We rent out robots to car body shops and press shops, and I want our own machine: a six-axis arm on a floor track, with a simple clamp gripper so it can work the day it arrives. It has to carry 165 kg at the flange, tool included, with the load's centre up to 300 mm ahead of the flange and 200 mm off its axis. I need 2.4 m from the turning axis to the wrist centre, all the way round with no dead sector, and 3 m of travel at 1 m/s. Customers' tools fit ISO 9409-1-125-6-M10. They need 6 bar air and 24 V signals at the tool. The gripper should take edges up to 40 mm thick and keep its hold if air or power fails.

The floor strip is 5.5 m by 1.4 m; above 300 mm it may overhang. The lorry takes 3.5 t for the whole set. Customers lift the arm off the track with their own fork truck, tines up to 200 x 60 mm. Our units get knocked about, amid weld spatter and grinding dust, and people crash them. A runaway at full speed, on the track or turning on the base, may cost a cheap part but never a main one.

We'd build 150 a year. Aim for 60,000 euros factory cost without the control cabinet, which is bought separately and plugs in. We have the usual machine builder's shop: turning, milling, gear cutting without flank grinding, plate and sheet work, welding, paint and assembly. Around us are foundries, forges, moulders, printing bureaus, heat treaters and the drive and bearing houses.

The designer's answer:

**What the load asks of each axis**

The payload weighs 165 × 9.81 = 1,620 N. The flange is 215 mm ahead of the wrist centre, so the load's centre lies 515 mm ahead and 200 mm aside, 552 mm in all. That puts 895 N m on J4 or J5 and 325 N m on J6.

For reach I take a shoulder 312 mm out, a 1,075 mm lower arm and a forearm 1,280 mm long and 225 mm above the elbow. With the lower arm leaning 76°, the wrist centre is at 312 + 1,043 + 1,300 = 2,655 mm. At full reach the arm, the gripper and a payload at the flange then put an estimated 9,600 N m on J2.

**Holding up the shoulder**

A motor alone would need 9,600 / (211 × 0.8) = 57 N m without end, nearly twice a 30 N m servo. I add a balancer behind the shoulder instead. A gas cylinder would be slimmer, but it can lose its charge on hire, so I use two nested coil springs of 25 and 19 mm bar. Together they give 64 N/mm and pull with 14 to 26 kN over 188 mm. They take 5,300 N m at full reach. The motor's worst case is about 4,600 N m, near 35° of lean, against 30 × 211 × 0.8 = 5,060 N m.

**Keeping weight near the elbow**

Wrist motors at the wrist would be simpler to gear. But three of 12 kg, moved 1.21 m outward, add 36 × 9.81 × 1.21 = 427 N m to J2 and use up its margin. They sit over the elbow, at the forearm's rear, and drive three concentric shafts through the forearm. The controller must take out the coupling between the wrist axes.

The elbow housing, forearm, fork and tilt body are A356 aluminium, T6. The payload bends the forearm with 1,620 N × 1.42 m where its tube is 190 mm outside and 167 inside; that is 8.5 MPa, so stiffness and casting set the wall. The turret and lower arm are ductile iron and the base is cast iron, since base and turret put no weight on J2, and the lower arm's acts at only about half its length.

**Seven axes from two motor sizes**

Cost speaks for few motor types: four of 30 N m and three of 12 N m. Each has a spring-closed brake and an absolute encoder. Bought cycloidal reducers carry the links on their own main bearings, which saves us large bearing seats.

- J1 turns through 4:1 gears and a 50:1 reducer and gives 4,400 N m, 9,000 at peak. It lifts nothing on a level floor. With some 3,620 kg m² at full reach, its rotor and gears included, it gains 2.5 rad/s², up to the 1.2 rad/s that its amplifier allows.
- J3 needs an estimated 4,300 N m: 1,620 × 1.85 = 3,000 for the payload in its worst pose, and the rest for elbow, forearm and wrist. It has 30 × 201 × 0.8 = 4,820.
- J4 and J5, at about 158:1 and 150:1, are rated 1,400 and 1,300 N m against 895.
- J6, at 107:1, is rated 700 N m against 325.
- J7 drives a module 4 rack through 10:1 and a 20-tooth pinion. It could give 5 kN, but for the buffers' sake its amplifier is capped at 3 kN, or 1.1 m/s² on 2.2 t and the 0.5 t that its rotor adds. At 1 m/s the motor turns at 2,390 rpm, under its limit of 4,000.

**A track that fits the strip**

The feet span 1,190 mm. A 240 mm cable chain beside them would need 1,430 mm, and over them it would bury the levelling screws and floor anchors, so the chain runs between the beams. A 25 mm floor plate across that gap would stiffen the bed, but it would add 620 × 4,800 × 25 mm of steel, or 584 kg, and take the set past 3.5 t. The bed stays open: two 220 × 140 × 12 tubes, six cross members and a foot every 875 mm. A load of 20 kN in mid-span bends a beam by about 0.03 mm.

Six size 35 blocks run on rails 710 mm apart. The outstretched arm tips the carriage with roughly 12 kN m. With the weight, that puts about 14 kN on the worst-placed block, which is rated 60 kN. Bent guards shield the rails from the side but leave them open from above, and a pump oils the six blocks. Its distributor has no outlet left for the felt pinion that oils the rack, which still needs a feed.

**Crashing without breaking**

On the track, 2.2 t at 1 m/s carries 1.1 kJ, and J7's rotor 0.25 kJ. At its rated force the drive would add 5 kN × 0.088 m = 0.44 kJ and leave the buffer nothing to spare; capped at 3 kN, it adds 0.26 kJ. A foam buffer of 1.8 kJ at each end takes all three. Hydraulic dampers need less stroke but can leak, and the strip has the length to spare: 290 mm post + 125 + 40 + 3,300 travel + 880 between striker faces + 40 + 125 = 4,800 mm. A switch trips 35 mm before contact.

On J1 a fixed stop would take its own width out of the full turn. Here a post under the turret pushes a slider along a trough in the base, and the stop comes 2° past ±180°. The slider carries two steel tubes, 35 mm across with a 2.5 mm wall. The drive's 9,000 N m at 250 mm is 36 kN, or 141 MPa in the tube, which holds. In a run-in the tube folds and is replaced.

**Making 150 a year**

The hollow housings are sand-cast: dies for parts this size would be spread over too few. They need draft, core openings and pads for milling. The bed is welded and stress-relieved before its rail seats and rack ledges are milled in one holding, so weld distortion does not reach the rails.

We cannot grind flanks, so the spur gears are finish-hobbed from tempered 16MnCr5 and nitrided, with no quench to distort them. The mitre gears, rack and its pinion are bought hardened. Most brackets and the sheet covers are laser-cut, and bent where they need it, and the few nylon guards are sintered without moulds.

**Cables through seven moving joints**

The cabinet's leads plug into the bed, and the arm's cables in the chain plug into the base, so the arm comes off without rewiring. The harness rises through a pipe in J1 and twists half a turn over 1.05 m, or 171° a metre, on cable made for 360°.

Air and signals for the tool run from the elbow to the fork in 1,570 mm of conduit, which hangs in a loop beside the forearm. J4 draws it through a saddle, J5 bends it beside the fork, and a rotary feed-through crosses J6.

**Gripper, lifting and service**

The gripper opens 50 mm. Its 63 mm cylinder pushes with 1,560 N at 5 bar, and a check block traps the air when supply or power fails.

Each side of the base carries a fork pocket with an opening 227 × 68 mm. The arm is folded and turned first, so that its weight lies over both.

Assembly runs from the bed, rails and carriage to the base and turret on their riser, then the lower arm, elbow, forearm and wrist, gripper and cables. The balancer is pinned on last, with the lower arm upright. For service the wrist draws out forwards as a unit, once the J6 motor, one circlip and the J4 reducer's screws are out, the tool's conduit is unclamped and the feed-through is off.

**Check against the brief**

Three needs are missed, and the model that follows doesn't have their remedies yet: a gripper that holds without air, pockets that any fork truck can reach, and covers over the track. All three hold up its release.

- Payload and load centre: met on rated torque at the arm's own flange. J2 is the tightest, 4,500 of 5,000 N m with the load's centre 0.35 m off the flange; a gripper on top of 165 kg would need 5,200, so the tool must count as payload. The 500 N m to spare rests on estimated masses and leaves out the springs' tolerance, so arm and springs have to be measured before this verdict is firm.
- Reach: met, 2,655 mm. Full turn: met, ±180°.
- Travel and speed: met, 3,300 mm at 1 m/s.
- Floor strip: met, about 4.85 × 1.19 m. The pockets and the riser's boom overhang above 300 mm.
- Mass: not shown for the whole set. Track, arm and gripper come to an estimated 2,950 of 3,500 kg; the cabinet, its leads and the three missing remedies must fit into the other 550 kg, which has to be added up.
- Tool flange: met. With the feed-through off, air and signals would stop short of the tool, so its face carries the ISO pattern itself, 80 mm further out; with the gripper's four M10 threads alone, other tools would need an adapter. The pattern is turned by 30° to miss the screws behind it, and its dowel hole takes the place of a sixth screw. The gripper keeps its four threads, which nick the wall of the pilot bore. With the feed-through's own 5.9 kg, J2 then bears 4,500 + 1,620 × 0.08 + 58 × 2.2 = 4,760 of 5,000 N m, so the arm has to be weighed first. J3 bears 4,300 + 1,620 × 0.08 + 58 × 1.55 = 4,520 of 4,820, and J5 1,620 × 0.63 + 58 × 0.26 = 1,036 of 1,300.
- Air and signals: with the feed-through on, the 24 V signals are met. The air loses some pressure on the way, so the supply is set above 6 bar by the loss measured at the tool, which is still to be tested. Near the ends of J3 and J4 the conduit bends tighter than it likes, an estimated 38 to 65 mm, and would wear out early. That stays open: its loop or saddle must change until the bend is within the conduit's limit.
- Gripper: 40 mm edges met; holding without air or power missed. At a friction of 0.15 its jaws hold 2 × 0.15 × 1,560 = 468 N, only 48 kg, and trapped air can leak: a larger cylinder with a closing spring has to be sized for the heaviest part.
- Fork truck: missed. Tines of 200 × 60 fit, but must spread to about 1,170 mm between centres, which narrow trucks cannot do. The pockets also run along the track, so the truck must reach in over its end, across 460 mm of bed at best, and about 960 mm at the end that the pockets' heel pads face. The pockets must hang under the riser's top plate, just clear of J7's motor and so about 850 mm apart, and be entered from the nearer end; the arm's balance on them and its clearance from the truck's mast have to be worked out.
- Runaway on the track: met on paper for the buffer's energy only; a run-in is still to be tested. Whether the reducers bear the jolt isn't shown: a stop in 88 mm takes at least 1² / (2 × 0.088) = 5.7 m/s², and the torque at the buffer's peak force, with the arm outstretched, has to be worked out. J7's rotor, an estimated 0.008 kg m² at 250 rad/s, brings another 0.25 kJ, so even at the drive's rated force the sum would be 1.79 kJ and the buffer would have nothing to spare. At its 12 kN peak the sum would be 2.4 kJ, too much for the buffer. So J7's amplifier is capped at 3 kN and 1 m/s, which slows its starts: 1.1 + 0.25 + 3 × 0.088 = 1.61 of 1.8 kJ.
- Runaway on J1: energy met on paper at full reach and load, against an estimated 6.5 kJ in the stop, which is to be tested first. The tube folds at some 78 kN; the strength of post, turret and base under that force still needs its own sum. The rotor and the gears behind it add an estimated 0.008 × 200² + 0.12 × 50² = 620 kg m² to the arm's 3,000. At the 2.09 rad/s that the motor could give at 4,000 rpm, they would carry 0.5 × 3,620 × 2.09² = 7.9 kJ, too much even without the drive. So J1's amplifier holds it to 1.2 rad/s, which slows its moves: 0.5 × 3,620 × 1.2² = 2.61 kJ and 2.52 at peak torque make 5.1.
- Spatter and dust: missed. The joints are sealed, but rails and rack lie open from above. Steel covers that slide with the carriage must close them. Folded up they may need a longer bed, and the strip has only 5.5 − 4.85 = 0.65 m left, so their fit has to be worked out.
- Cost: not costed, so the 60,000 euros aren't shown; made and bought parts must be priced before release. Two motor sizes, sand castings and bought reducers serve it.

design.py (build123d, millimetres) builds the pieces and their assembly, and ends with product, the parts list, where each made piece names the folder of its shop programs. Its other words: bodies: what moves as one, the first standing still; joins: how the copies of a body hold; joints: a tree, each at 0 in the pose drawn; stops: copies that meet at the end of a range; loops: pins that close a linkage; couples: gears, screws, belts and cables; followers: pushed along until they touch; springs: their two ends; order: each copy with the way it comes from, and how far; show: about six seconds of the product at work; stands: false if it is held, hung or bolted down; mounted: what a wall, door or bench holds; pushed: stays until it is moved on; yearly: how many are made in a year; spec: the ratings, loads, sizes and flows of such a product; drives: what moves each axis; tools: tool points with their payload; harnesses: wires and cables with their ends, holds and runs, cut to length. Part 1 of 6:

FILE: design.py
"""Six-axis 165 kg arm on a seventh-axis floor track. Millimetres and degrees; the track runs along y."""

import math
from bisect import bisect
from contextlib import contextmanager
from functools import cache
from itertools import accumulate
from types import SimpleNamespace as Sizes

from build123d import *


def ring(d, count, start=0, at=(0, 0)):
    """Places at even steps on a circle."""
    turns = [math.radians(start + 360 * k / count) for k in range(count)]
    return [(at[0] + d / 2 * math.cos(a), at[1] + d / 2 * math.sin(a)) for a in turns]


def grid(us, vs):
    return [(u, v) for u in us for v in vs]


def both(size, middle=0):
    return (middle - size, middle + size)


def row(pitch, count, middle=0):
    return [middle + pitch * (k - (count - 1) / 2) for k in range(count)]


def oblong(us, vs, r=0):
    return [(us[0], vs[0], r), (us[1], vs[0], r), (us[1], vs[1], r), (us[0], vs[1], r)]


# ---- Axes, and the pose
BASE_Z, SHOULDER_X, SHOULDER_Z, LOWER_ARM, ELBOW_RISE, FOREARM, FLANGE_X = 580, 312, 670, 1075, 225, 1280, 215
J1, J2, J3, J4, J5 = -4, -1, 14, -29, 88
TRAVEL = (-2700, 600)  # as far as the chain reaches

# ---- Threads, fits and keys
PITCH = {3: 0.5, 4: 0.7, 5: 0.8, 6: 1, 8: 1.25, 10: 1.5, 12: 1.75, 16: 2, 20: 2.5, 30: 2}
CAP_HEAD = {3: (5.5, 2.5), 4: (7, 3), 5: (8.5, 4), 6: (10, 5), 8: (13, 6), 10: (16, 8), 12: (18, 10), 16: (24, 14), 20: (30, 17)}  # ISO 4762: head, key
PLAY, TIGHT, LEAD_IN, BACKLASH = 0.04, 0.03, 0.5, 0.05
PILOT_PLAY, SPIGOT_PLAY = 0.1, 0.15  # of the reducers; between two made pieces
SEAL_LEAD, SEAL_ANGLE = 2.5, 30  # length and angle of the lead-in where an O-ring or a lip seal enters a bore
BEARING_FIT, ALLOY_FIT, SHRUNK, DRIVEN = 0.01, 0.05, 0.06, 0.1  # k5 and M6; P7 in aluminium; hubs that go on warm, and wrapped bushes; large sleeves
KEY_W, KEY_L, LONG_KEY, INPUT_KEY, KEY_SEAT = 6, 14, 20, 32, 3.5  # DIN 6885 A
KEY_RISE = {6: 2.8, 10: 3.3, 12: 3.3}  # DIN 6885: depth in the hub, by width
CIRCLIPS = {  # grooves to DIN 471 on shafts and DIN 472 in bores: diameter and width; the ring's thickness and breadth
    20: (19, 1.3, 1.2, 2.6), 48: (45.5, 1.85, 1.75, 5), 50: (47, 2.15, 2, 5.1), 80: (76.5, 2.65, 2.5, 6),
    37: (39, 1.6, 1.5, 3.2), 42: (44.5, 1.85, 1.75, 4.1), 65: (68, 2.65, 2.5, 5.1),
}
CIRCLIP_EYES = {20: (4, 2), 42: (5.9, 2.5), 48: (6.9, 2.5)}  # height and hole. The thin bearings leave no room for eyes: theirs are two-turn spiral rings, which have none
SHIM = (20, 28, 1)  # DIN 988
WASHER = (13, 24, 2.5)  # ISO 7089, M12
LOCK_WASHER, RING_T = (8.4, 15, 0.8), 1  # DIN 6798 A, and the ring lug under it

# ---- Bed
BED_L, BED_Y = 4800, -1250
BEAM_W, BEAM_H, BEAM_WALL, BEAM_R, BED_HALF, FOOT_T = 140, 220, 12, 18, 450, 15
BEAM_X, BEAM_Z, BEAM_TOP = BED_HALF - BEAM_W / 2, FOOT_T + BEAM_H / 2, FOOT_T + BEAM_H
SIDE_HOLES, SIDE_HOLE_Z, SIDE_HOLE_D = [1040 - 180 * k for k in range(26)], 165, 13
FOOT_YS, FOOT_W, FOOT_OUT, FOOT_IN, FOOT_SCREW = row(875, 6, BED_Y), 170, 145, 60, 80
FLOOR_ANCHORS = grid([118], both(40))  # for the floor's M16 resin anchors
GUSSET_T, GUSSET_Y = 12, 68
GUSSET = [(0, 0), (135, 0), (135, 14), (14, 100), (0, 100)]
LUG_YS, LUG_Z, LUG_PAD, LUG_PAD_T = both(910, BED_Y), 90, 110, 12
LUG = ([(50, 0, 35), (70, 35, 47)], [])
EARTH_BOSS, EARTH_AT, BOND_AT = ([(22, 0, 35)], []), (-1100, 110), (-1100, 180)
CROSS_W, CROSS_H, CROSS_WALL, CROSS_R, CROSS_TOP = 120, 60, 6, 9, 95
CROSS_L = 2 * (BED_HALF - BEAM_W)
END_HALF, END_Z, END_T, END_NOTCH = 555, (10, 335), 20, (280, 270)
# A run-out at 1 m/s brings 1.1 kJ, 0.25 kJ more from the rotor and 0.26 kJ from the drive, which is capped at 3 kN: the switch trips 35 before the buffer, which takes 1.8 kJ in 88 of crush.
BUFFER_D, BUFFER_L, BUFFER_AT, BUFFER_GAP = 125, 125, (180, 205), 40  # beside the chain's lane
RAIL_X, RAIL_PITCH, RAIL_HOLES, RAIL_W, RAIL_H, RAIL_WAIST, RAIL_SINK = 355, 80, 57, 34, 29, 25, 12  # size 35 profile rail
SEAT_W, SEAT_T, SEAT_L, DATUM_EDGE = 50, 15, BED_L / 2, 5  # rails and blocks lie between milled edges
RAIL_L, RAIL_Y, RAIL_Z = RAIL_PITCH * RAIL_HOLES - 20, BED_Y + 1.5 * RAIL_PITCH, BEAM_TOP + SEAT_T  # the blocks stay on the rails with either buffer crushed
BLOCK_W, BLOCK_H, BLOCK_HOLES, BLOCK_YS, BLOCK_PORT = 100, 48, grid(both(41), both(31)), (-400, -40, 320), (33, 61, 33)
RACK_M, RACK_TEETH, RACK_SIDE, RACK_X, RACK_Z, RACK_HOLE_X = 4, 80, 39, 254, 200, 22  # spur teeth
RACK_L = math.pi * RACK_M * RACK_TEETH
RACK_BACK, RACK_DOWELS = RACK_SIDE - RACK_M, grid([RACK_HOLE_X], both(465))
LEDGE_X, LEDGE_W, LEDGE_T, LEDGE_L, LEDGE_EDGE = 6, 50, 25, 2010, 10  # it starts behind the tips of the pinion; its edge backs the racks
GUARD_T, GUARD_L, GUARD_SCREW_X, GUARD_SCREWS = 3, 2399, 421, row(280, 3, -850) + row(280, 3, 850)  # two lengths a side, for the brake
GUARD = [(410, 1.5), (448.5, 1.5), (448.5, 102.5), (390, 102.5)]
TRAY_T, TRAY_L, TRAY_Y = 2, 2900, -2125
TRAY = [(-135, 60), (-135, 1), (135, 1), (135, 60)]
TRAY_SCREWS = grid(both(60), row(875, 4))
GLAND, GLAND_Z = Sizes(thread=12, pitch=1.5, flats=15, bore=4.8), 30  # it holds the earth lead in the tray's wall, far below the switches

# ---- Carriage, riser and track drive
CARRIAGE_X, CARRIAGE_Y, CARRIAGE_T = both(430), (-495, 415), 35
DECK_Z = RAIL_Z + BLOCK_H - DATUM_EDGE + CARRIAGE_T
STRIKER, STRIKER_SCREWS = (130, 80, 155), grid(both(40), both(18))
STRIKER_ATS = grid(BUFFER_AT[:1], (CARRIAGE_Y[0] + STRIKER[1] / 2, BED_Y + BED_L / 2 - BUFFER_L - BUFFER_GAP - TRAVEL[1] - STRIKER[1] / 2))
BUFFER_POST = ([(100, 0, CARRIAGE_Y[0] + TRAVEL[0] - BUFFER_GAP - BUFFER_L - BED_Y + BED_L / 2)], [])
PINION_TEETH, FELT_TEETH = 20, 28
DRIVE_AT = (RACK_X - RACK_M * PINION_TEETH / 2, -335)
FELT_AT = (DRIVE_AT[0] - RACK_M * (PINION_TEETH + FELT_TEETH) / 2, DRIVE_AT[1])
RACK_Y = DRIVE_AT[1] - 100 * math.pi * RACK_M
GEARBOX = Sizes(side=140, pilot=110, holes=ring(165, 4, 45), height=162, shaft=40, reach=126, ratio=10)
MESH_SET, JACK_BAR, JACK_REACH = 0.5, (16, 130, 20), 20  # two screws push the gearbox along its oblong seat until 0.04 of backlash is left
JACK_BAR_X, JACK_BAR_SCREWS, MESH_SCREWS = 2 - GEARBOX.side / 2 - JACK_REACH, grid([JACK_BAR[0] / 2], both(54)), grid(both(32), [JACK_BAR[2] / 2])
TRACK_PINION = ([(88, 0, 43), (66, 43, 60)], [(GEARBOX.shaft, 0, 60)])
PINION_WASHER_D, PINION_WASHER_T = 56, 6
SWITCH_ATS, FINE_PITCH = [(-282, -460), (-282, -420)], 1
DOG, OVERTRAVEL = (36, 150, 15), 5  # a switch meets its dog past the end of the travel, and stays on it through the run-out
PUMP_AT, PUMP_SCREWS = (190, -460), grid(both(92), [0])
DISTRIBUTOR_AT, DISTRIBUTOR, DISTRIBUTOR_SCREWS, OIL_HOLE = (0, -40), (36, 90, 20), grid([0], both(36)), (40, -270)
P_CLIP = Sizes(bore=4, rise=4.3, screw=11, end=17, width=12, legs=1.6)
OIL_CLIPS = [(235, 135, 60), (170, -15, 15), (235, -135, -50)]  # under the plate, on either side: place and the line's heading
RISER_FOOT, RISER_FOOT_T, RISER_TOP_T = oblong(both(350), both(225), 10), 25, 30
RISER_TOP = [(-390, -190), (-330, -245), (330, -245), (390, -190), (390, 245), (-390, 245)]
RISER_SCREWS = grid(both(318), both(190)) + grid(both(245), both(190))
RISER_DOWELS, DOWEL_D, DOWEL_L, RISER_WINDOW = [(-280, -160), (280, 160)], 16, 40, oblong(both(200), both(100), 40)
COLUMN_X, COLUMN_Y, COLUMN_WALL, COLUMN_R = 500, 300, 12, 18
COLUMN_H = BASE_Z - RISER_TOP_T - DECK_Z - RISER_FOOT_T
BOOM_SIDE, BOOM_WALL, BOOM_L, BOOM_AT = 50, 3, 740, (-100, 432)
BOOM_TAB, BOOM_TAB_T, BOOM_TAB_HOLES = oblong(both(28), (-28, 95), 5), 5, grid(both(12), [78])  # it closes the boom

# ---- Cable chain: the heading of each link, from the fixed end
LINK_PITCH, LINK_H, LINK_W, LINK_T, LINK_PIN, LINK_BEND, CHAIN_X = 125, 140, 240, 5, 20, 30, -135
LINK_HEADINGS = [0, -5, 0, 0, 23, 52, 80, 109, 138, 163, 176, 176, 177, 177, 177.5, 178, 179, 180.5, 182, 184, 186]
CHAIN_START = (-1363, 179)  # the chain stays slack to J7 = -2865, where the near buffer would be flat
TIE_BAR, CABLE_RISE = (82, 18), 3.5  # each anchor's bar lies beyond its pin and under it; the cables, above it
STAND_T, STAND_Y, STAND_H = 8, -385, 278
STAND = [(-70, STAND_T / 2), (0, STAND_T / 2), (0, STAND_H - STAND_T / 2), (100, STAND_H - STAND_T / 2)]
STAND_SCREWS, ANCHOR_SCREWS = grid(both(100), [-48]), grid((110, 140), both(98))
INLET_T, INLET_W, INLET_Y = 3, 250, -900
INLET, INLET_SCREWS = [(-50, INLET_T / 2), (0, INLET_T / 2), (0, 160)], grid(both(105), [-32])
LANES, LANE_DS, DIVIDERS = Sizes(air=-195, power=-140, signal=-90, track=-42), Sizes(air=8, power=38, signal=20, track=20), (-180, -166, -112, -68)
SOCKETS = {  # standard housings by size: lengths of flange, body and cut-out, and the screws
    "10B": Sizes(flange=93, body=73, cut=60, screws=grid(both(16), both(41.5))),
    "24B": Sizes(flange=140, body=120, cut=112, screws=grid(both(16), both(65))),
}
SOCKET_SIZES, BACKUP_AT = {LANES.power: "24B", LANES.signal: "10B", LANES.track: "10B"}, (90, 38)

# ---- Servo motors, and cycloidal reducers measured from the seat of their case (kg: of the output carrier)
MAIN_MOTOR = Sizes(side=174, flange=18, pilot=114.3, holes=ring(200, 4, 45), screw=12, body=174, stator=175, brake=230, cap=290, cap_d=125, rotor=90, shaft=35, reach=70, key=10, plug=40)
WRIST_MOTOR = Sizes(side=130, flange=14, pilot=110, holes=ring(145, 4, 45), screw=8, body=126, stator=160, brake=205, cap=255, cap_d=100, rotor=66, shaft=22, reach=64, key=6, plug=23)
REDUCERS = {
    1: Sizes(flange=420, thick=25, pilot=370, back=47, out=340, front=53, holes=ring(395, 20, 9), screw=12, out_holes=ring(270, 18), out_screw=16, hub=160, ratio=50, kg=44),
    2: Sizes(flange=370, thick=25, pilot=320, back=35, out=280, front=115, holes=ring(345, 24, 7.5), screw=12, out_holes=ring(235, 30, 6), out_screw=12, hub=56, ratio=211, kg=50),
    3: Sizes(flange=310, thick=22, pilot=262, back=35, out=250, front=100, holes=ring(287, 18), screw=10, out_holes=ring(228, 30, 6), out_screw=12, hub=56, ratio=201, kg=35),
    4: Sizes(flange=226, thick=40, pilot=180, back=30, out=168, front=60, holes=[p for k, p in enumerate(ring(204, 20, 45)) if k % 10 < 5], screw=8, out_holes=ring(126, 12, 15), out_screw=10, hub=72, ratio=81, kg=9),
    5: Sizes(flange=200, thick=16, pilot=160, back=27, out=146, front=26, holes=ring(180, 12, 15), screw=8, out_holes=ring(110, 16), out_screw=10, hub=36, ratio=41, kg=4.5),
    6: Sizes(flange=190, thick=18, pilot=150, back=22, out=138, front=40, holes=ring(170, 12, 15), screw=8, out_holes=ring(100, 12, 15), out_screw=8, hub=36, ratio=57, kg=5),
}
MOTOR_SETBACK = 120  # from a main reducer's seat to its motor's face
GREASE_WAYS, GREASE_RECESS = ring(140, 3, 30), (190, 4)  # through the outputs of J2 and J3, and in the floor of their seats

# ---- Base, from its bottom face
BASE_FOOT = [(x * u, y * v, 20) for x, y in ((1, 1), (-1, 1), (-1, -1), (1, -1)) for u, v in ((378, 175), (310, 240))[:: x * y]]
BASE_FOOT_T, BASE_WALL, BASE_H, BASE_DECK, NECK_D = 30, 15, 275, 235, 445
BASE_WING, BASE_BOX = (372, 140, 222), (250, 236, 200)
BASE_SCREWS = grid(both(285), both(205)) + grid(both(335), both(170))
PANEL_Y, PANEL_T, PANEL_AT, PANEL, WINDOW = 242, 3, (-100, 116), (128, 76), (108, 56)
PANEL_SCREWS = grid(row(118, 3), both(66))
# A fork pocket is welded from flats to the step of its bracket; x runs out from the base's pad. For a lift the arm is folded and turned until its weight lies over both pockets.
POCKET_X, POCKET_AT, POCKET_W = 378, (55, 125), 110
POCKET_BACK, POCKET_STEP = 40, 95
POCKET_BRACKET = [(0, -90), (POCKET_BACK, -90), (POCKET_BACK, -54), (POCKET_STEP, -54), (POCKET_STEP, 54), (POCKET_BACK, 54), (POCKET_BACK, 100), (0, 100)]
POCKET_BARS = {"Pocket floor": ((POCKET_STEP, 342), (-54, -29)), "Pocket roof": ((POCKET_STEP, 322), (39, 54)), "Pocket post": ((322, 352), (-29, 54))}  # the opening takes a tine of 200 x 60
HEEL_PAD_T, HEEL_SCREWS = 6, grid([337], (-9, 34))  # the fork's heel bears on it
POCKET_LID_T, POCKET_LID, POCKET_LID_SCREWS = 3, oblong((58, 352), (-29, 54), 3), grid([75], (-9, 34))  # it shuts the far mouth against dirt, and comes off for a lift
POCKET_SCREWS = grid(both(35), both(66))
BASE_PORTS = ring(190, 2, 90)  # jacking threads that push the reducer off its seat, closed by screws
BASE_EARTH = (-70, -70)  # the base's own earth screw
PIPE_SEAT, PIPE_SEAL, PIPE_TRACK = 102, (100, 120, 12), (395, 421)  # the seal's hardened track passes the seat with 1 a side, and enters the lip on 20 degrees
CABLE_PIPE = ([(108, BASE_DECK - 8, BASE_DECK), (PIPE_SEAT + DRIVEN, BASE_DECK, 270), (101, 270, PIPE_TRACK[0]), (PIPE_SEAL[0], *PIPE_TRACK), (95.5, 427, 428)], [(90, BASE_DECK - 8, 428)])
PIPE_LINER = Sizes(bore=82, rim=104, length=30, lip=8, glue=0.2)
HANGER_T, HANGER_W, HANGER_X, HANGER_TIE, HANGER_SCREWS = 5, 60, -24, -115, grid([-100], both(18))  # it reaches down into the riser
HANGER = [(-112, BASE_DECK - HANGER_T / 2), (-72, BASE_DECK - HANGER_T / 2), (HANGER_X, HANGER_TIE + 25), (HANGER_X, HANGER_TIE - 15)]
BOARD, BOARD_T, BOARD_HOLES, BOARD_X, SPACER_H = (100, 60), 1.6, grid(both(45), both(25)), -50, 10
BATTERY_X, BATTERY_SCREWS = 58, grid([0], both(46))
# J1's stop: a post under the turret pushes a slider along a trough in the base, until one of the slider's two tubes meets the trough's end, 2 degrees past the range.
# A tube bears the drive's 36 kN. In a run-in it folds at 78 kN and, with the slider's friction, takes 6.5 kJ in 70 of crush; then it is renewed
POST_AT, POST_D, POST_Z, POST_SINK, POST_HEAD_ROOM = (250, 0), 36, (242, 322), 50, 9
STOP_POST = ([(POST_D + TIGHT, *POST_Z)], [])
SLIDER_X, SLIDER_L, SLIDER_Z, SLIDER_PLAY, SLIDER_TRAVEL = (228, 283), 80, (180, 224), 0.3, 40
SLIDER_RIB, SLIDER_LUG = (258, 239), (26, 266)  # the rib's outer face and top; the lug's length and top
CRUSH_TUBE, CRUSH_AT = Sizes(d=35, wall=2.5, free=100, sink=8, glue=0.2), (sum(SLIDER_X) / 2, sum(SLIDER_Z) / 2)
TROUGH_X, TROUGH_END = (SLIDER_X[0] - SLIDER_PLAY, SLIDER_X[1] + SLIDER_PLAY), SLIDER_TRAVEL + SLIDER_L / 2 + CRUSH_TUBE.free
TROUGH, TROUGH_DRAINS = oblong(TROUGH_X, both(TROUGH_END), 10), grid([262], both(160))
TROUGH_BOSS, TROUGH_BOSS_Z = oblong((206, 301), both(TROUGH_END + 26), 46), 162
KEEPER_X, KEEPER_L, KEEPER_T, KEEPER_SCREWS = (259, 334), 200, 15, grid([299], row(42, 5))
KEEPER_PAD = oblong((SLIDER_X[1] - 8, KEEPER_X[1] + 4), both(KEEPER_L / 2 + 5), 6)

# ---- Turret, from the base's bottom face; x ahead, y to the robot's left
J1_SEAT, J1_GEAR_Z, J1_ROOF, J1_MOTOR_Z, TABLE_Z = 322, 372, 402, 442, (362, 425)
J1_M, J1_TEETH = 3, (22, 88)
J1_MOTOR_AT = (0, -J1_M * sum(J1_TEETH) / 2)
J1_PINION = ([(72, 0, 28), (54, 28, 50)], [(MAIN_MOTOR.shaft - TIGHT, 0, 50)])
CENTRE_GEAR, CENTRE_SCREWS = ([(270, 0, 24)], [(116, 0, 15), (160, 15, 24)]), ring(140, 8)
TABLE, TABLE_SHOULDER = [(400, -80, 60), (400, 190, 90), (170, 349, 90), (-250, 349, 40), (-318, 80, 150), (-318, -135, 150), (-135, -312, 150), (190, -312, 200)], 32
SKIRT_RIM = [(0, 280), (541, 280), (545, 302), (480, 310), (0, 310)]
SKIRT_ROWS = [(300, (0, 0), 520), (TABLE_Z[0] + 1, (36, 4), 616)]  # height, centre and diameter: it flares toward the shoulder
TABLE_POCKET = [(380, -60, 20), (380, 180, 70), (164, 329, 70), (-234, 329, 20), (-296, 80), (-200, -70)]
TABLE_PADS, TABLE_PAD_Y = grid((83, -170), [374]), 354  # spare fixing pads on the table's edge
GATE_PAD_AT, GATE_PAD_D = (-60, sum(TABLE_Z) / 2), 50
SKID_AT, SKID, SKID_SCREWS = (175, 285), (90, 30, 30), grid(both(28), [0])
FOOT_ROOM = [(108, 428, 10), (310, 428), (310, 390), (376, 390), (380, 450), (420, 520), (112, 620)]
CORE_HOLE_AT, CORE_HOLE_D, CORE_PLUG = (168, 464), 52, Sizes(head=62, head_t=3, length=14, wall=2, grip=0.1)
SKIRT_WEB, SKIRT_POCKET = 249, oblong(both(24), (290, 355), 6)
SKIRT_POCKETS = [group + 15 * k for group in (-32, 74, 165, 246) for k in range(5)]
SKIRT_PAD, SKIRT_PAD_ANGLE, POST_BOSS_D = oblong((226, 276), (POST_Z[1] - POST_SINK, 300)), 56, 50  # the rim is thicker round the stop post
SHOULDER = (SHOULDER_X, SHOULDER_Z)
J2_SEAT, CHEEK_D = 70, 420
CHEEK_Y = (J2_SEAT - MOTOR_SETBACK, J2_SEAT)
CHEEK_BACK = CHEEK_Y[0] + 8
CHEEK_FOOT = [(410, 54, 388, -66, 180, 70), (426, 63, 405, -59, 130, 62), (445, 73, 420, -52, 94, 54), (472, 81, 440, -44, 67, 46), (510, 88, 458, -39, 59, 42), (570, 93, 470, -38, 58, 42), (690, 106, 470, -36, 56, 42)]  # z, x, y, radius
HORN_BACK = CHEEK_BACK + 2
CHEEK_HORN = [(x, HORN_BACK, y, z0, z1, 0, r, r, 0) for x, y, z0, z1, r in (
    (-72, -22, 856, 898, 14), (-50, -12, 836, 912, 22), (0, -6, 824, 906, 28), (55, 0, 792, 886, 32), (105, 6, 715, 864, 36), (150, 8, 660, 846, 36), (215, 8, 650, 826, 36))]
STOP_LUG = [(-110, -72, -118, 34), (-55, -52, -74, 30), (0, -32, -42, 22), (46, -24, -16, 11)]  # out along the pad's seat: the far flank, the depth under the seat, and the back's radius
CHEEK_FRONT, CHEEK_PLATE_AT, CHEEK_PLATE_T = SHOULDER_X + CHEEK_D / 2 + 2, (0, 655), 5
CHEEK_PORTS, TABLE_PORTS = ring(296, 2, 90, SHOULDER), ring(300, 2, 138)  # grease inlet and outlet
STOP_R, STOP_ANGLES, STOP_Y, PAD_T = 280, (-45, 126), 38, 14
PAD, PAD_SCREWS = oblong(both(36), both(20), 5), ring(44, 2)
TRUNNION = (-338, 692)
EAR_YS = ((319, 350), (-30, 1))
EAR_PAD_D, EAR_PAD_T = 64, 3  # milled thrust faces on the inside of the ears
EAR_BACK = [(-305, 745, 60), (-385, 755, 45), (-398, 670, 45), (-285, 525, 120), (-245, 492, 40), (-245, 380, 14)]
EAR_FRONTS = ([(185, 380, 12), (124, 450, 50), (120, 520, 40), (15, 590, 200)], [(-85, 380, 14), (-105, 620, 80)])
EAR_EDGE = 11
EAR_ROOTS = ([(410, -250, 40, 250, 340, 24), (430, -244, 32, 292, 341, 17), (465, -238, 20, 311, 342, 12), (540, -230, -20, 323, 343, 8)],  # z, x, y, radius
             [(410, -300, -60, -85, 60, 50), (430, -272, -70, -54, 26, 32), (465, -252, -84, -38, 9, 18), (540, -235, -108, -26, -3, 9)])

# ---- Lower arm, from J2
ARM_PARTING, ARM_FACE, ARM_WALL = 178, 250, 13
ARM_ROWS = [(z, x0, x1, y0, 245, n, ARM_PARTING) for z, x0, x1, y0, n in (
    (20, -150, 172, 116, 5), (200, -120, 184, 112, 6), (330, -100, 192, 90, 6), (560, -92, 188, 104, 6), (790, -96, 180, 106, 6), (905, -112, 166, 134, 6), (1060, -134, 138, 138, 5))]
SHOULDER_HUB = [(0, 110), (380, 110), (386, ARM_PARTING), (381, 232), (370, 245), (350, ARM_FACE), (305, ARM_FACE), (290, 220), (205, 220), (198, 228), (0, 228)]
ELBOW_HUB = [(0, 132), (294, 132), (298, ARM_PARTING), (294, 236), (286, 247), (272, ARM_FACE), (192, ARM_FACE), (176, 228), (0, 228)]
J2_SCREW_Y, J3_SCREW_Y, ARM_PORTS = 220, 236, [(0, -70), (0, LOWER_ARM + 68)]
ARM_CORE_HOLES = grid([45], (340, 720))
ARM_EAR_HEEL, ARM_EAR_LEAN = (111, 208), 24.7  # the ear's back lies flat on the rear pad, 0.7 degrees past the range; its heel passes over the cheek plate
ARM_EAR = {y: [(root, low, 5), (tip, high, 8), (crown, top, 45), (ARM_EAR_HEEL[0] + (top - ARM_EAR_HEEL[1]) * math.tan(math.radians(ARM_EAR_LEAN)), top, 5), (*ARM_EAR_HEEL, 5)]
           for y, root, low, tip, high, crown, top in (  # sections of a horn that fades into the arm
    (16, 190, 133, 268, 187, 200, 248), (60, 190, 133, 268, 187, 202, 252), (120, 175, 133, 240, 187, 194, 248), (190, 150, 140, 183, 187, 168, 240))}
ARM_EAR_POCKET = (188, 198)
SPARE_BOSSES, SPARE_HOLES = grid((72, -26), (765, 797)) + [(107, 878)], ring(328, 2, -17)
FRONT_BOSS, FRONT_BOSS_X = (ARM_PARTING, 852), 181
J3_STOP_RS, J3_LUG, J3_STOPS, J3_STOP_Y, BUMPER = (163, 200), (-111, -99), ((-19.5, 0), (93, 66)), (97, 122), (22, 8)  # 1 degree under the range, so that the lugs meet before the forearm meets the ear, and 3.5 over it
ROD_PIN_AT, ROD_LUG_D = (-205, 7), 104
CORED_SLOT, SLOT_FLOOR, SLOT_L = 56, -158, 270
ROD_SLOT, ROD_PAD_D, ROD_PAD_GAP = 48, 56, 36  # the eye's flanges float 1 a side between two milled pads, each with a gap that lets spent grease out
COVER_X, COVER_T, COVER_SCREW = 28, 3, 92
COVER = [(-108, 1.5), (-54, 1.5), (-54, 66.5), (54, 66.5), (54, 1.5), (108, 1.5)]
COVER_Z, COVER_L, BAND_Z, BAND_L, BAND_SCREW_Z = 477, 254, 656, 88, 645
COVER_SCREW_ZS = both(92, COVER_Z)

# ---- Balancer, from its trunnions toward the rod eye
BALANCER_Y, BARREL_D, BARREL_BORE, BARREL_Z = 160, 290, 262, (-336, 305)
BUSH_L, BUSH_FLANGE, BUSH_FLANGE_T, END_PLAY = 20, 53, 2, 0.2
BARREL_BOSS = EAR_YS[0][0] - EAR_PAD_T - BALANCER_Y - END_PLAY - BUSH_FLANGE_T
JACK_SCREWS = ring(200, 4)  # M12 threads: they vent the barrel, and take the screws that hold the piston while the pins are out
BARREL_CAP_D, BARREL_CAP_T, BARREL_CAP_SCREWS = 130, 3, ring(112, 4, 45)
HEAD_SEAT, THROAT_L = 250, 40  # bored right through the throat, which the piston passes with 4 a side
HEAD_SCREWS = [p for a in (33, 57) for p in ring(272, 4, a)]
BALANCER_HEAD = ([(HEAD_SEAT - SPIGOT_PLAY, -10, 0), (BARREL_D, 0, 25)], [(80, -10, 25)])
ROD_GUIDE = ([(70, -130, -22), (120, -22, -10), (80 - PLAY, -10, 25)], [(55, -130, -90), (52, -90, -22), (55, -22, 18), (60, 18, 25)])  # two bushes and the wiper
GUIDE_FLANGE, GUIDE_SCREWS = ROD_GUIDE[0][1][1:], ring(100, 6)  # it slips into the head and is screwed on, so the bushes' seats keep their size
PISTON_Z, ROD_END, ROD_THREAD = -300, 365, 30
PISTON = ([(242, 0, 25), (120, 25, 40)], [(ROD_THREAD, 0, 40)])
STROKE, STOP_TUBE_D, STOP_TUBE_WALL = (-20, 200), 70, 5  # J2 takes 188; the tube meets the guide 60 before a spring is solid
STOP_TUBE_Z = PISTON_Z + PISTON[0][-1][2]
STOP_TUBE_L = BARREL_Z[1] + ROD_GUIDE[0][0][1] - STOP_TUBE_Z - STROKE[1]
BALANCER_ROD = ([(ROD_THREAD, PISTON_Z, PISTON_Z + 32), (27, PISTON_Z + 32, PISTON_Z + 40), (50 - PLAY, PISTON_Z + 40, ROD_END), (27, ROD_END, ROD_END + 8), (ROD_THREAD, ROD_END + 8, ROD_END + 36)], [])
SPRINGS = {"outer": Sizes(wire=25, outer=242, coils=10, free=800), "inner": Sizes(wire=19, outer=170, coils=14, free=770)}  # shot-peened, of opposite hands; 14 to 26 kN
SPRING_FITTED = BARREL_Z[1] - 10 - PISTON_Z - 25
EYE_W, EYE_R, PIN_D, BUSH_D, CAP_D = 42, 38, 40, 44, 78
CAP_T, CAP_FLOOR, CAP_SCREWS = 8, 3, ring(60, 4, 45)
PIVOT_PINS = {name: ([(PIN_D - PLAY, -length, 0), (CAP_D, 0, CAP_T)], []) for name, length in (("Rod pin", 136), ("Trunnion pin", 54))}
GREASE_DEPTHS, GREASE_WAY, GREASE_CROSS = {"Rod pin": 92, "Trunnion pin": 44}, 6.5, 4.5  # to the middle of the bearing

# ---- Elbow housing, from J3
J3_SEAT, J3_BOSS_D, GEAR_CASE_X, ELBOW_FACE = 95, 314, 170, 290
WRIST_M, WRIST_TEETH, WRIST_MOTOR_Z = 2.5, (40, 78), 66.5
WRIST_MOTOR_Y = -math.sqrt((WRIST_M * sum(WRIST_TEETH) / 2) ** 2 - WRIST_MOTOR_Z**2)
WRIST_MOTOR_ATS = {4: (WRIST_MOTOR_Y, -WRIST_MOTOR_Z), 5: (WRIST_MOTOR_Y, WRIST_MOTOR_Z), 6: (0, 0)}
GEAR_CASE, GEAR_CASE_EDGES = [(-205, 84, 36), (88, 84, 36), (88, 368, 75), (-205, 368, 36)], (4, 24)
GEAR_CASE_TOP, ELBOW_FRONT, ELBOW_SIDE, SIDE_WALL_Y = 368, 284, -127, 90
PINION_ROOM_X = (188, 250)  # the threads in the gear room's walls stay blind, drill points and all
ELBOW_BODY = [(x, y0, y1, z0, z1, far, near, 30, 20) for x, y0, y1, z0, z1, far, near in (  # from J3's boss to the chin; the last two are the belly's radii
    (0, -20, 88, -150, 135, 14, 14), (70, -42, 92, -142, 146, 18, 26), (140, -104, 92, -119, 150, 22, 40), (200, -124, 92, -105, 185, 24, 46), (245, -124, 91, -97, 215, 24, 46), (268, -123, 84, -94, 220, 22, 42), (ELBOW_FRONT, -119, 66, -91, 220, 18, 32))]
GEAR_BARREL = [(GEAR_CASE_X + 2, 0), (GEAR_CASE_X + 2, 117, 14), (246, 122, 40), (270, 135, 20), (ELBOW_FACE, 135), (ELBOW_FACE, 0)]  # x and radius about J4
SIDE_WALL = [(-150, 20, 12), (-40, 190, 250), (0, 312, 70), (70, 348, 60), (200, 348, 30), (200, 20, 12)]
MOTOR_BAYS = [((GEAR_CASE[0][0], -45), GEAR_CASE[0][1]), ((-50, 72), 153)]  # the wrist motors' room beside the body and over it
ARCH_LUG, ARCH_LUG_Y = [(196, 350, 6), (226, 416, 14), (274, 416, 14), (278, 350, 6)], (-22, 15)
HOOK_PAD, HOOK_Y = oblong((206, 268), (246, 274), 10), -217
ELBOW_ROOM = [(*c, 12) for c in ((258, -26), (258, 95), (165, 100), (150, 130), (76, 130), (130, 75), (150, 0), (136, -66), (220, -66))]
BELLY_ROOM = [(*c, 12) for c in ((252, -40), (252, 82), (190, 82), (152, 58), (158, 0), (148, -50), (118, -98), (228, -72))]
HATCH_AT, HATCH, HATCH_SCREWS = (212, -2), (62, 76), grid(both(54), both(68))
GEAR_COVER_AT, GEAR_COVER_Y, GEAR_COVER, GEAR_COVER_SCREWS = (212, ELBOW_RISE), 123, (32, 66), grid(both(23), both(56))
J3_OUTLET, GEAR_CASE_PORTS = (0, -106), grid([222], (195, 300))  # grease ports
REGULATOR_AT, REGULATOR_SCREWS = (-50, 35), grid(both(32), [0])
ELBOW_BOSSES, ELBOW_BOSS_Y, CHIN_HOLE = [(225, 118), (186, 122)], 106, (150, 20)
CHIN_BOSS_Z, FRONT_HOLE = -120, (52, 50)
ELBOW_RIB, ELBOW_RIB_Y = oblong((195, 240), (-48, -40), 3), 98

# ---- Forearm and its three shafts, along J4 from above J3
FOREARM_SPIGOT, FOREARM_FLANGE, FOREARM_SCREWS, J4_SEAT = 206, 312, ring(240, 12, 15), 925
FOREARM_SKIN = [(FOREARM_SPIGOT - SPIGOT_PLAY, 282), (FOREARM_SPIGOT - SPIGOT_PLAY, ELBOW_FACE), (270, ELBOW_FACE), (270, FOREARM_FLANGE), (216, FOREARM_FLANGE), (202, 322), (198, 368), (190, 376),
                (178, 795), (172, 797), (172, 803), (177, 805), (168, 850), (190, 872), (226, 890), (226, J4_SEAT)]
SEAL_WALL, FOREARM_PORT, FOREARM_PORT_R, FOREARM_DOWELS = (828, 846), (860, 0), 96, ring(240, 2)  # the wall closes the J4 reducer's grease room
FOREARM_ROOM = [(92, 282), (92, 312), (150, 318), (168, 345), (150, 790), (142, SEAL_WALL[0] - 3), (90, SEAL_WALL[0]), (90, SEAL_WALL[1]), (140, SEAL_WALL[1]), (164, 880), (170, J4_SEAT)]
RETAINER, RETAINER_SCREWS = (96, 150, 3), ring(130, 4, 45)
J5_WHEEL_X, J4_WHEEL_X, WHEEL_W, TUBE_BEARING_SEAT = 190, 216, 18, 100 - ALLOY_FIT
REAR_BEARING_X, FRONT_BEARING_X, CORE_BEARING_X, THIN_BEARING = 244, 982, 1006, 7
WRIST_PINION = ([(105, 0, WHEEL_W), (42, WHEEL_W, 44)], [(WRIST_MOTOR.shaft - TIGHT, 0, 44)])
J4_WHEEL, J5_WHEEL = ([(200, 0, WHEEL_W)], [(78, 0, WHEEL_W)]), ([(200, 0, WHEEL_W)], [(48, 0, WHEEL_W)])
TUBE_SEAL, TUBE_TRACK, TUBE_NOSE = (80, 100, 10), (825, 850), 78  # the lip passes over the smaller keyed nose, and climbs to its hardened track on 18 degrees
J4_TUBE = ([(78 + SHRUNK, 216, 234), (80 + BEARING_FIT, 234, 292), (82, 292, TUBE_TRACK[0] - 1), (TUBE_SEAL[0] - PLAY, *TUBE_TRACK), (TUBE_NOSE - PLAY, 853, 885), (75, 889, 890)],
           [(65 + PLAY, 216, 890)])  # ground bore: the rear 6810 floats in it
J5_STEP = J5_WHEEL_X + WHEEL_W + CIRCLIPS[50][1]  # the J5 wheel is a light fit between two circlips
J5_TUBE = ([(48 + BEARING_FIT, 184, J5_STEP), (50 + BEARING_FIT, J5_STEP, 251), (52, 251, 982), (50 + BEARING_FIT, 982, 1013), (48 + SHRUNK, 1013, 1035)], [(36, 184, 1000), (37 - BEARING_FIT, 1000, 1035)])
MITRE_SPACER = ([(54.5, 0, 24)], [(50 + SPIGOT_PLAY, 0, 24)])  # takes the mitre gear's thrust to the front 6810
MITRE_BORE = 19  # under the bearings' size, so that they pass its seat
J6_SHAFT = ([(WRIST_MOTOR.shaft + PLAY + TIGHT, 238, 266), (26, 266, CORE_BEARING_X), (25 + BEARING_FIT, CORE_BEARING_X, 1013), (MITRE_BORE + TIGHT, 1013, 1049)], [])
COUPLING = ([(34, 200, 266)], [(WRIST_MOTOR.shaft + PLAY, 200, 266)])  # the motor slides in and out
J4_KEYS, J5_KEYS, J6_KEYS = (225, 872), (199, 1024), (252, 1030)  # the tubes' walls take no deeper key than 6 x 6; the one without a tight fit, in the J4 reducer, bears 55 MPa at peak torque

# ---- Wrist, from its centre
FORK_BACK, CHEEK_IN, CHEEK_FLOOR, CHEEK_OUT, QUILL_Y, SPUR_Y, SPUR_W = -295, 100, 116, 137, 106, 118, 16
SPUR_TEETH = (32, 36, 60)
IDLER_X = -WRIST_M * sum(SPUR_TEETH[1:]) / 2
CROSS_X = IDLER_X - WRIST_M * sum(SPUR_TEETH[:2]) / 2
DISC_R, NECK_R, CROSS_BOSS_D, FORK_COVER_T = 100, 62, 102, 7
FORK_SCREWS = ring(182, 6)[:3] + ring(182, 6)[4:] + grid((-120, -205), both(55.5)) + [(CROSS_X - 55.5, 0)]
FORK_WAIST = [(x, -y, y, -z, z, r) for x, y, z, r in ((-280, 80, 80, 76), (-255, 84, 71, 62), (-230, 96, 66, 46), (-205, 106, 64, 34), (-170, 112, 60, 26), (-125, 112, 52, 20))]  # it flows from the J4 flange into both cheeks
FORK_THROAT = [(-142, -CHEEK_IN + 1, 56), (0, -CHEEK_IN + 1), (0, CHEEK_IN - 1), (-142, CHEEK_IN - 1, 56)]  # the tilt body's room
J5_REACH, SNOUT_ROOM = 125, [(60, 0), (60, 64), (98, 65), (118, 102, 6), (230, 112), (230, 0)]
COVER_DOME = [(0, 0), (83, 0), (83, FORK_COVER_T + 1), (75, 11, 5), (72, 20, 4), (65, 20, 2), (62, 14), (0, 14)]  # radius and height; its dish takes the cap
COVER_CROWN = [(x, 2, high, -half, half, 1, r, r, 1) for x, high, half, r in ((-252, 9, 14, 5), (-238, 14, 36, 10), (-205, 18, 47, 14), (-120, 19, 47, 15), (-68, 17, 44, 13))]
COVER_PAD_T, WRIST_CAP, WRIST_CAP_SCREWS, COVER_WINDOW = 22, (0, 120, 3), ring(106, 12, 15), 88
SLEEVE_ROWS = [(x, 60, y, z0, z1, 5, r, r, 5) for x, y, z0, z1, r in (  # the wrist's sleeve, on which the dress pack slides
    (-266, 150, -60, 74, 20), (-210, 160, -67, 80, 22), (-150, 162, -68, 84, 22), (-105, 163, -72, 83, 22), (-62, 164, -92, 104, 26), (-26, 164, -104, 121, 28), (12, 164, -106, 108, 26), (64, 163, -88, 88, 24))]
SLEEVE_T, SLEEVE_HEM, SLEEVE_SCREWS = 3, [(66, -130), (46, -50, 200), (26, 20, 120), (36, 70, 60), (5, 130), (90, 130), (90, -130)], [p for p in FORK_SCREWS if -150 < p[0] < 0]
SLEEVE_FOLDS, FOLD_Y, FOLD_R = [((-22, 104), (22, -84)), ((-30, 104), (-136, -34)), ((-48, 50), (-38, -90))], 159, 10
SLEEVE_GAP = [(-280, 18), (-186, 18, 4), (-186, 62, 4), (-150, 62, 4), (-150, -8, 3), (-134, -30, 20), (-134, -90), (-280, -90)]  # it leaves the clamp and the grease plug free
FORK_THROUGH = FORK_SCREWS[:7]  # drilled right through, for the fixture
MITRES, MITRE_BACK = {"small": Sizes(m=2.5, teeth=24, face=12, bore=MITRE_BORE, hub=31), "large": Sizes(m=3, teeth=32, face=16, bore=MITRE_BORE, hub=40), "tube": Sizes(m=3, teeth=32, face=16, bore=48, hub=66)}, 62
QUILL, QUILL_SCREWS = ([(70 + BEARING_FIT, -44, -24), (72 - PLAY, -24, 0), (94, 0, 5)], [(42 - BEARING_FIT, -44, -31), (36, -31, -7), (42 - BEARING_FIT, -7, 5)]), ring(84, 4, 45)
# Each cross shaft has a collar between its bearings. An end screw draws the inner hub against it, and a circlip holds the spur gear; every hub is 0.03 tight.
# The J5 reducer's input takes 79 N m at peak: its fit bears that alone, and so does its long key, at 110 MPa.
COLLAR, J5_INPUT_BORE, SHAFT_END, END_SCREW = (25, 75, 99), 22, CHEEK_OUT, 6
SHAFT_WASHER, END_GAP, END_POCKET = (6.6, 28, 5), 0.5, (26, 2)  # the gap lets the washer bear on the hub; the pockets in the covers clear the shafts' ends
MITRE_KEY, REDUCER_KEY, SPUR_KEY = 51, 56, SPUR_Y + 5
SPUR_HUB, SPUR_BORE = (44, -6, 0), (20 + BEARING_FIT - TIGHT, -6, SPUR_W)  # 9 of wall over the keyway; a shim keeps the hub off the bearing's outer ring
SPUR_PINION = ([SPUR_HUB, (85, 0, SPUR_W)], [SPUR_BORE])
SPUR_WHEEL = ([SPUR_HUB, (155, 0, SPUR_W)], [SPUR_BORE])
IDLER = ([(95, -1, SPUR_W + 1)], [(36, -1, 1), (42 - BEARING_FIT, 1, SPUR_W + 1)])
IDLER_PIN = ([(18 + SHRUNK, -14, 0), (26, 0, 3), (20 + BEARING_FIT, 3, 19)], [])
HUB_Y, HUB_PILOT, HUB_FLANGE, HUB_T = 101, 56, 130, 4  # J5's hub centres the reducer in the fork, carries its input shaft, and lies under the screws' heads
J5_HUB = ([(HUB_PILOT - PLAY, -19, 0), (HUB_FLANGE, 0, HUB_T), (HUB_PILOT, HUB_T, 10)], [(36, -19, -2), (42 - BEARING_FIT, -2, 10)])
GROOVES = {  # for circlips: the seat's diameter, the face that is held, and the way from it
    "J4 tube": [(80, FOREARM_SKIN[0][1], -1)],
    "J5 tube": [(48, J5_WHEEL_X, -1), (50, REAR_BEARING_X, -1), (37, CORE_BEARING_X, -1), (37, CORE_BEARING_X + THIN_BEARING, 1), (50, J5_WHEEL_X + WHEEL_W, 1)],
    "Idler pin": [(20, 15, 1)],
    **dict.fromkeys(("Cross shaft", "Short cross shaft", "J5 input shaft"), [(20, SPUR_Y + SPUR_W, 1)]),
    "Idler": [(42, 13, 1)],
    "J4 reducer output": [(65, FRONT_BEARING_X + THIN_BEARING - J4_SEAT, 1)],
}
J5_SEAT, TILT_SIDE, J6_SEAT, TILT_BEARING_SEAT = -62, 82, 150, 100 - ALLOY_FIT
J5_LID = 2.3  # driven through its output, the J5 reducer is closed at the back
COVER_PORT, TILT_PORT = (-228, 0), (15, 0)  # grease goes in at one cover and through the open bearings to the other two plugs
TILT_SNOUT = [(0, 60), (120, 60), (122, 103), (190, 124), (190, J6_SEAT), (0, J6_SEAT)]
SNOUT_PAD, SNOUT_PAD_Y, SNOUT_SCREWS = oblong((125, 147), both(16), 3), 96, grid([136], both(8))
CUFF_BORE, CUFF_FOLDS = 190.6, [(122, 98.5), (150, 99.5, 40), (168, 104, 14), (186, 99, 14), (204, 104, 14), (217, 99)]  # the sleeve's lower part, round the J6 drive: x and radius
TOOL_FLANGE = ([(160, -25, 0)], [(60, -25, -8), (80, -8, 0)])  # ISO 9409-1-125-6-M10
TOOL_SCREWS, TOOL_DOWEL = ring(125, 6, 30), ring(125, 1)

# ---- Gripper, from the tool flange; x along J6
# A rotary feed-through takes air and signals across J6
FEED_H, FEED_D, FEED_RING = 80, 156, (188, 4, 52)
# Its face repeats the tool flange's pattern, turned by 30 degrees; the dowel hole takes the place of a sixth fixing screw
FACE_SCREWS, FACE_DOWEL, FACE_PILOT, FEED_FIXING = ring(125, 6), TOOL_SCREWS[:1], (80, FEED_H - 8), TOOL_SCREWS[1:]
FEED_ROTOR = ([(80 - PLAY, -6, 0), (160, 0, FEED_RING[1] - 0.2), (FEED_D, FEED_RING[1] - 0.2, FEED_RING[2] + 0.2), (180, FEED_RING[2] + 0.2, FEED_H)], [(50, -6, FACE_PILOT[1]), (*FACE_PILOT, FEED_H)])
FEED_INLET, FEED_INLET_TURN, FEED_SCREWS = Pos(12, 152, 0) * Rot(0, 0, -30), -14, grid([24], both(8))  # the conduit enters a hood on the stator, at 30 degrees to x
FEED_HOOD = [(FEED_RING[1], 84), (48, 84), (48, 166, 8), (28, 179.7, 5), (-4, 124.3, 5), (FEED_RING[1], 112, 8)]
FEED_PORT_X, FEED_PORTS = 67, Sizes(air=-40, valve=-18, switch=200)  # round the rotor's rim, from +y
STAY_T, STAY = 5, oblong((125, 250), both(16), 4)
GRIP_X, GRIP_HALF, GRIP_Z, RAM_X, GRIP_STROKE = FEED_H, 40, (-60, 95), 135, 50
GRIP_ROWS = [(z, GRIP_X + 3, x, -y, y, 5, r, r, 5) for z, x, y, r in ((GRIP_Z[0], 198, 36, 20), (-35, 224, 37, 30), (5, 240, 38, 35), (40, 244, 46, 42), (70, 240, 44, 40), (GRIP_Z[1] - 2, 218, 37, 30))]  # the body's belly
GRIP_PADS = [oblong((86, 188), (-58, 1), 5), oblong((102, 142), (-2, 84), 5)]  # for the side plates and the valve
RAM_CORE_D, GRIP_ROOM = 26, [(RAM_X - 4, 44, 5), (168, 44, 5), (168, -30, 10), (200, -30, 10), (220, 10, 20), (220, 72, 14), (RAM_X - 4, 72, 5)]  # cored
GRIP_SCREWS, GRIP_BOLTED = grid(both(25), both(28)), 80
SIDE_PLATE_T, SIDE_PLATE = 10, [(88, 0, 5), (88, -58, 12), (116, -100, 10), (110, -120, 5), (130, -128, 5), (112, -160, 12), (146, -240, 40), (152, -282, 12), (186, -278, 12), (204, -232, 20), (196, -150, 100), (180, -85, 60), (188, -55, 20), (188, 0, 5)]
SIDE_SCREWS, JAW_SCREWS = grid((100, 175), (-46, -10)), [(158, -236), (186, -236), (170, -259)]
TOOL_EYE_T, TOOL_EYE_HOLE = 76, (74, 178)  # it caps the cylinder; the gripper is lifted and hung up by it
TOOL_EYE = [(175, 194, 1), (175, 212, 3), (112, 214, 40), (56, 222, 38), (56, 138, 27), (86, 138, 2), (86, 194, 10.5)]
FIXED_JAW = [(140, -225), (228, -225), (228, -240, 4), (185, -270, 6), (152, -270, 6)]
MOVING_JAW = [(116, -175), (246, -175), (246, -167, 3), (185, -145, 6), (116, -145, 4)]
JAW_BORE, SERRATIONS, SERRATION, RAM_BUSHES, RAM_BUSH_L = 24, row(4, 18, 190), 1.8, (55, 0), 40  # V grooves across both jaws
RAM = ([(JAW_BORE + SHRUNK, -172, -145), (30 - PLAY, -145, 87), (7.5, 87, 90), (10, 90, 101)], [])
CYLINDER = Sizes(side=75.5, barrel=69, length=99, holes=grid(both(28.25), both(28.25)), rod=16)  # ISO 21287, bore 63
PORT, PORT_ZS, CONNECTOR_H = Sizes(d=9.73, pitch=0.907, depth=7.5), (8.2, 90.8), 17  # G1/8
VALVE_AT, VALVE_SCREWS, VALVE_H, CHECK_H = (122, 48), grid([0], both(11)), 22, 15

# ---- Cable clamps and their brackets
CLAMPS = {"large": Sizes(bore=53, half=32, span=70, width=86, length=30), "small": Sizes(bore=27, half=18, span=40, width=56, length=24),
          "lined": Sizes(bore=38, half=25, span=52, width=66, length=24), "hose": Sizes(bore=31, half=21, span=44, width=60, length=24), "wing": Sizes(bore=31, half=32, span=70, width=86, length=30)}
# The dress pack slides through the eye of a saddle, whose apron keeps it off the forearm's paint and lifts it over the J4 flange.
SADDLE_AT, SADDLE_PAD, SADDLE_PAD_Z, SADDLE_T = (640, -10), (53, 16), 100, 10
SADDLE_SCREWS, SADDLE_EYE = ring(94, 2, at=SADDLE_AT), Sizes(z=146, bore=70, outside=120, length=46, mouth=12, turn=52)
SADDLE_EYE_AT = Pos(*SADDLE_AT, SADDLE_EYE.z) * Rot(0, 0, SADDLE_EYE.turn)
APRON = [(578, 92.3), (578, 96.3), (780, 95, 300), (864, 108, 4), (864, 93), (850, 88.4)]  # x and radius

APRON_PLAN = [(578, -40, 12), (706, -40, 30), (810, 28, 60), (870, 28), (870, 130), (578, 130)]
APRON_HEM = [(570, 84), (625, 76, 100), (770, 4, 160), (870, -2), (870, 130), (570, 130)]
# Split rubber sleeves, with a collar and a bell mouth at each end, grip the motors' cables
SLEEVES = {"lined": Sizes(piece="Clamp liner half", bore=30, collar=46, lip=6)}
ARCH_Y, ARCH_EDGE, ARCH_SCREWS, ARCH_HOLES = (18, 55), 8, [(240, 389), (263, 402)], [(232, 516), (240, 490), (254, 503)]
ARCH_END, ARCH_SLOPE, ARCH_FOOT = (150, 570), 54, oblong((228, 282), (376, 412), 10)
ARCH = [(222, 372, 10), (288, 372, 10), (286, 450, 120), (262, 530, 70), *[(*p, 12) for p in ring(66, 2, ARCH_SLOPE, ARCH_END)], (228, 470, 40), (240, 436, 20), (222, 412, 14)]
ARCH_TIP = Pos(ARCH_END[0], ARCH_Y[0], ARCH_END[1]) * Rot(0, -ARCH_SLOPE, 0) * Rot(0, 0, 90)
MAST_T, MAST_W, MAST_Y, MAST_X, MAST_SCREWS = 8, 50, -146, 332, grid((212, 242), [0])
MAST = [(197, GEAR_CASE_TOP + MAST_T / 2), (MAST_X, GEAR_CASE_TOP + MAST_T / 2), (MAST_X, 590)]
HOOK_T, HOOK_AT, HOOK_POST = 12, (237, 260), (50, 76, 25)  # the post holds the guard clear of the swinging loop
HOOK_SCREWS = ring(30, 2, at=HOOK_AT)
HOOK = [(208, 246, 8), (266, 246, 20), (308, 282, 14), (323, 245, 60), (349, 194, 8), (369, 200, 8), (353, 255, 70), (352, 335, 30), (256, 274, 30), (208, 274, 8)]
JUNCTION, JUNCTION_Z, JUNCTION_SCREWS = Sizes(d=58, length=84, height=54, outlet=13, sockets=-28, slant=36), 546, grid(both(8), [24])  # the conduit leaves its underside
JUNCTION_OUTLET = Pos(JUNCTION.d / 2 - 6, JUNCTION.outlet, 13) * Rot(0, 180 - JUNCTION.slant, 0) * Pos(0, 0, 30)
WING_T, WING, WING_SCREWS = 8, [(-40, 720, 8), (-40, 808, 8), (-55, 850, 8), (-140, 850, 8), (-135, 720, 20), (-112, 590, 8), (-84, 590, 8), (-84, 712, 8)], [(-55, 738), (-55, 785)]
TAB_T, TAB_SCREWS = 6, grid((128, 154), [326])
TAB = [(117, 312, 5), (166, 312, 5), (166, 355, 5), (226, 364, 5), (226, 406, 5), (142, 406, 5), (117, 345, 20)]


# ======== Features that the pieces share. (u, v) lie across an axis: (y, z) for X, (x, z) for Y, (x, y) for Z.
CUT = Mode.SUBTRACT
LOW = (Align.CENTER, Align.CENTER, Align.MIN)
CENTRE = ((0, 0),)


def point(axis, level, u=0, v=0):
    return Vector({"X": (level, u, v), "Y": (u, level, v), "Z": (u, v, level)}[axis])


def spot(way, level, at=(0, 0), spin=0):
    """A place on the face at that level, with its z along way ("+Y", "-Z", ...)."""
    across = (0, 1, 0) if way[1] == "X" else (1, 0, 0)
    return Location(Plane(point(way[1], level, *at), across, point(way[1], int(way[0] + "1")))) * Rot(0, 0, spin)


GATHERED = []


@contextmanager
def together(mode=Mode.ADD):
    """The features inside are joined to the piece, or cut from it, in one step."""
    GATHERED.append([])
    yield
    add(GATHERED.pop(), mode=mode)


def feature(*solids, mode=Mode.ADD):
    if GATHERED:
        GATHERED[-1] += solids
    else:
        add(solids, mode=mode)


def rod(axis, d, a, b, ats=CENTRE, mode=Mode.ADD):
    feature(*[spot("+" + axis, min(a, b), at) * Solid.make_cylinder(d / 2, abs(b - a)) for at in ats], mode=mode)


def drill(axis, d, a, b, ats=CENTRE):
    rod(axis, d, a, b, ats, CUT)


def tap(way, d, level, depth, ats=CENTRE):
    """Blind threads in the face that looks along way, drilled two pitches deeper."""
    sign = int(way[0] + "1")
    drill(way[1], d, level, level - sign * depth, ats)
    drill(way[1], d - PITCH[d], level, level - sign * (depth + 2 * PITCH[d]), ats)


def block(xs, ys, zs, mode=Mode.ADD):
    with Locations((sum(xs) / 2, sum(ys) / 2, sum(zs) / 2)):
        Box(abs(xs[1] - xs[0]), abs(ys[1] - ys[0]), abs(zs[1] - zs[0]), mode=mode)


def outline(axis, level, corners):
    """A flat face through corners (u, v) or (u, v, radius)."""
    points, turns = [point(axis, level, *c[:2]) for c in corners], []
    for k, (p, c) in enumerate(zip(points, corners)):
        back, on = (points[k - 1] - p).normalized(), (points[(k + 1) % len(points)] - p).normalized()
        r, half = c[2] if len(c) > 2 else 0, math.radians(back.get_angle(on)) / 2
        turns.append([p + back * (r / math.tan(half)), p + (back + on).normalized() * (r / math.sin(half) - r), p + on * (r / math.tan(half))] if r else [p])
    edges = []
    for turn, following in zip(turns, turns[1:] + turns[:1]):
        if len(turn) > 1:
            edges.append(Edge.make_three_point_arc(*turn))
        if (following[0] - turn[-1]).length > 1e-6:
            edges.append(Edge.make_line(turn[-1], following[0]))
    return Face(Wire(edges))


def prism(axis, corners, a, b, edge=0, mode=Mode.ADD):
    """An outline extruded from a to b, its two rims rounded by edge, or by (lower, upper)."""
    solid = Solid.extrude(outline(axis, a, corners), point(axis, b - a))
    if edge:
        for k, r in zip((0, -1), edge if isinstance(edge, tuple) else (edge, edge)):
            solid = solid.fillet(r, solid.faces().sort_by(getattr(Axis, axis))[k].edges()) if r else solid
    feature(solid, mode=mode)


def mound(half_x, half_y, z0, z1, r, edge, mode=Mode.ADD):
    """A rounded box with 1.5 degrees of draft and a rounded crown."""
    lean = (z1 - z0) * math.tan(math.radians(1.5))
    solid = Solid.make_loft([outline("Z", z, oblong(both(half_x - k), both(half_y - k), r)).outer_wire() for z, k in ((z0, 0), (z1, lean))], ruled=True)
    add(solid.fillet(edge, solid.faces().sort_by(Axis.Z)[-1].edges()), mode=mode)


def spun(axis, profile, at=(0, 0), mode=Mode.ADD):
    """A closed profile of (diameter, level) revolved about an axis."""
    face = Face(Wire.make_polygon([point(axis, level, at[0] + d / 2, at[1]) for d, level in profile]))
    feature(Solid.revolve(face, 360, Axis(point(axis, 0, *at), point(axis, 1))), mode=mode)


def seat_mouth(d, seal):
    """Diameter and depth of a seat's lead-in."""
    return (d + 2 * SEAL_LEAD * math.tan(math.radians(SEAL_ANGLE)), SEAL_LEAD) if seal else (d + 2 * LEAD_IN, LEAD_IN)


def seat(way, d, level, depth, at=(0, 0), seal=False):
    """A bored seat with its lead-in chamfer, which is long and shallow where a seal enters."""
    sign, (wide, lead) = int(way[0] + "1"), seat_mouth(d, seal)
    spun(way[1], [(0, level), (wide, level), (d, level - sign * lead), (d, level - sign * depth), (0, level - sign * depth)], at, CUT)
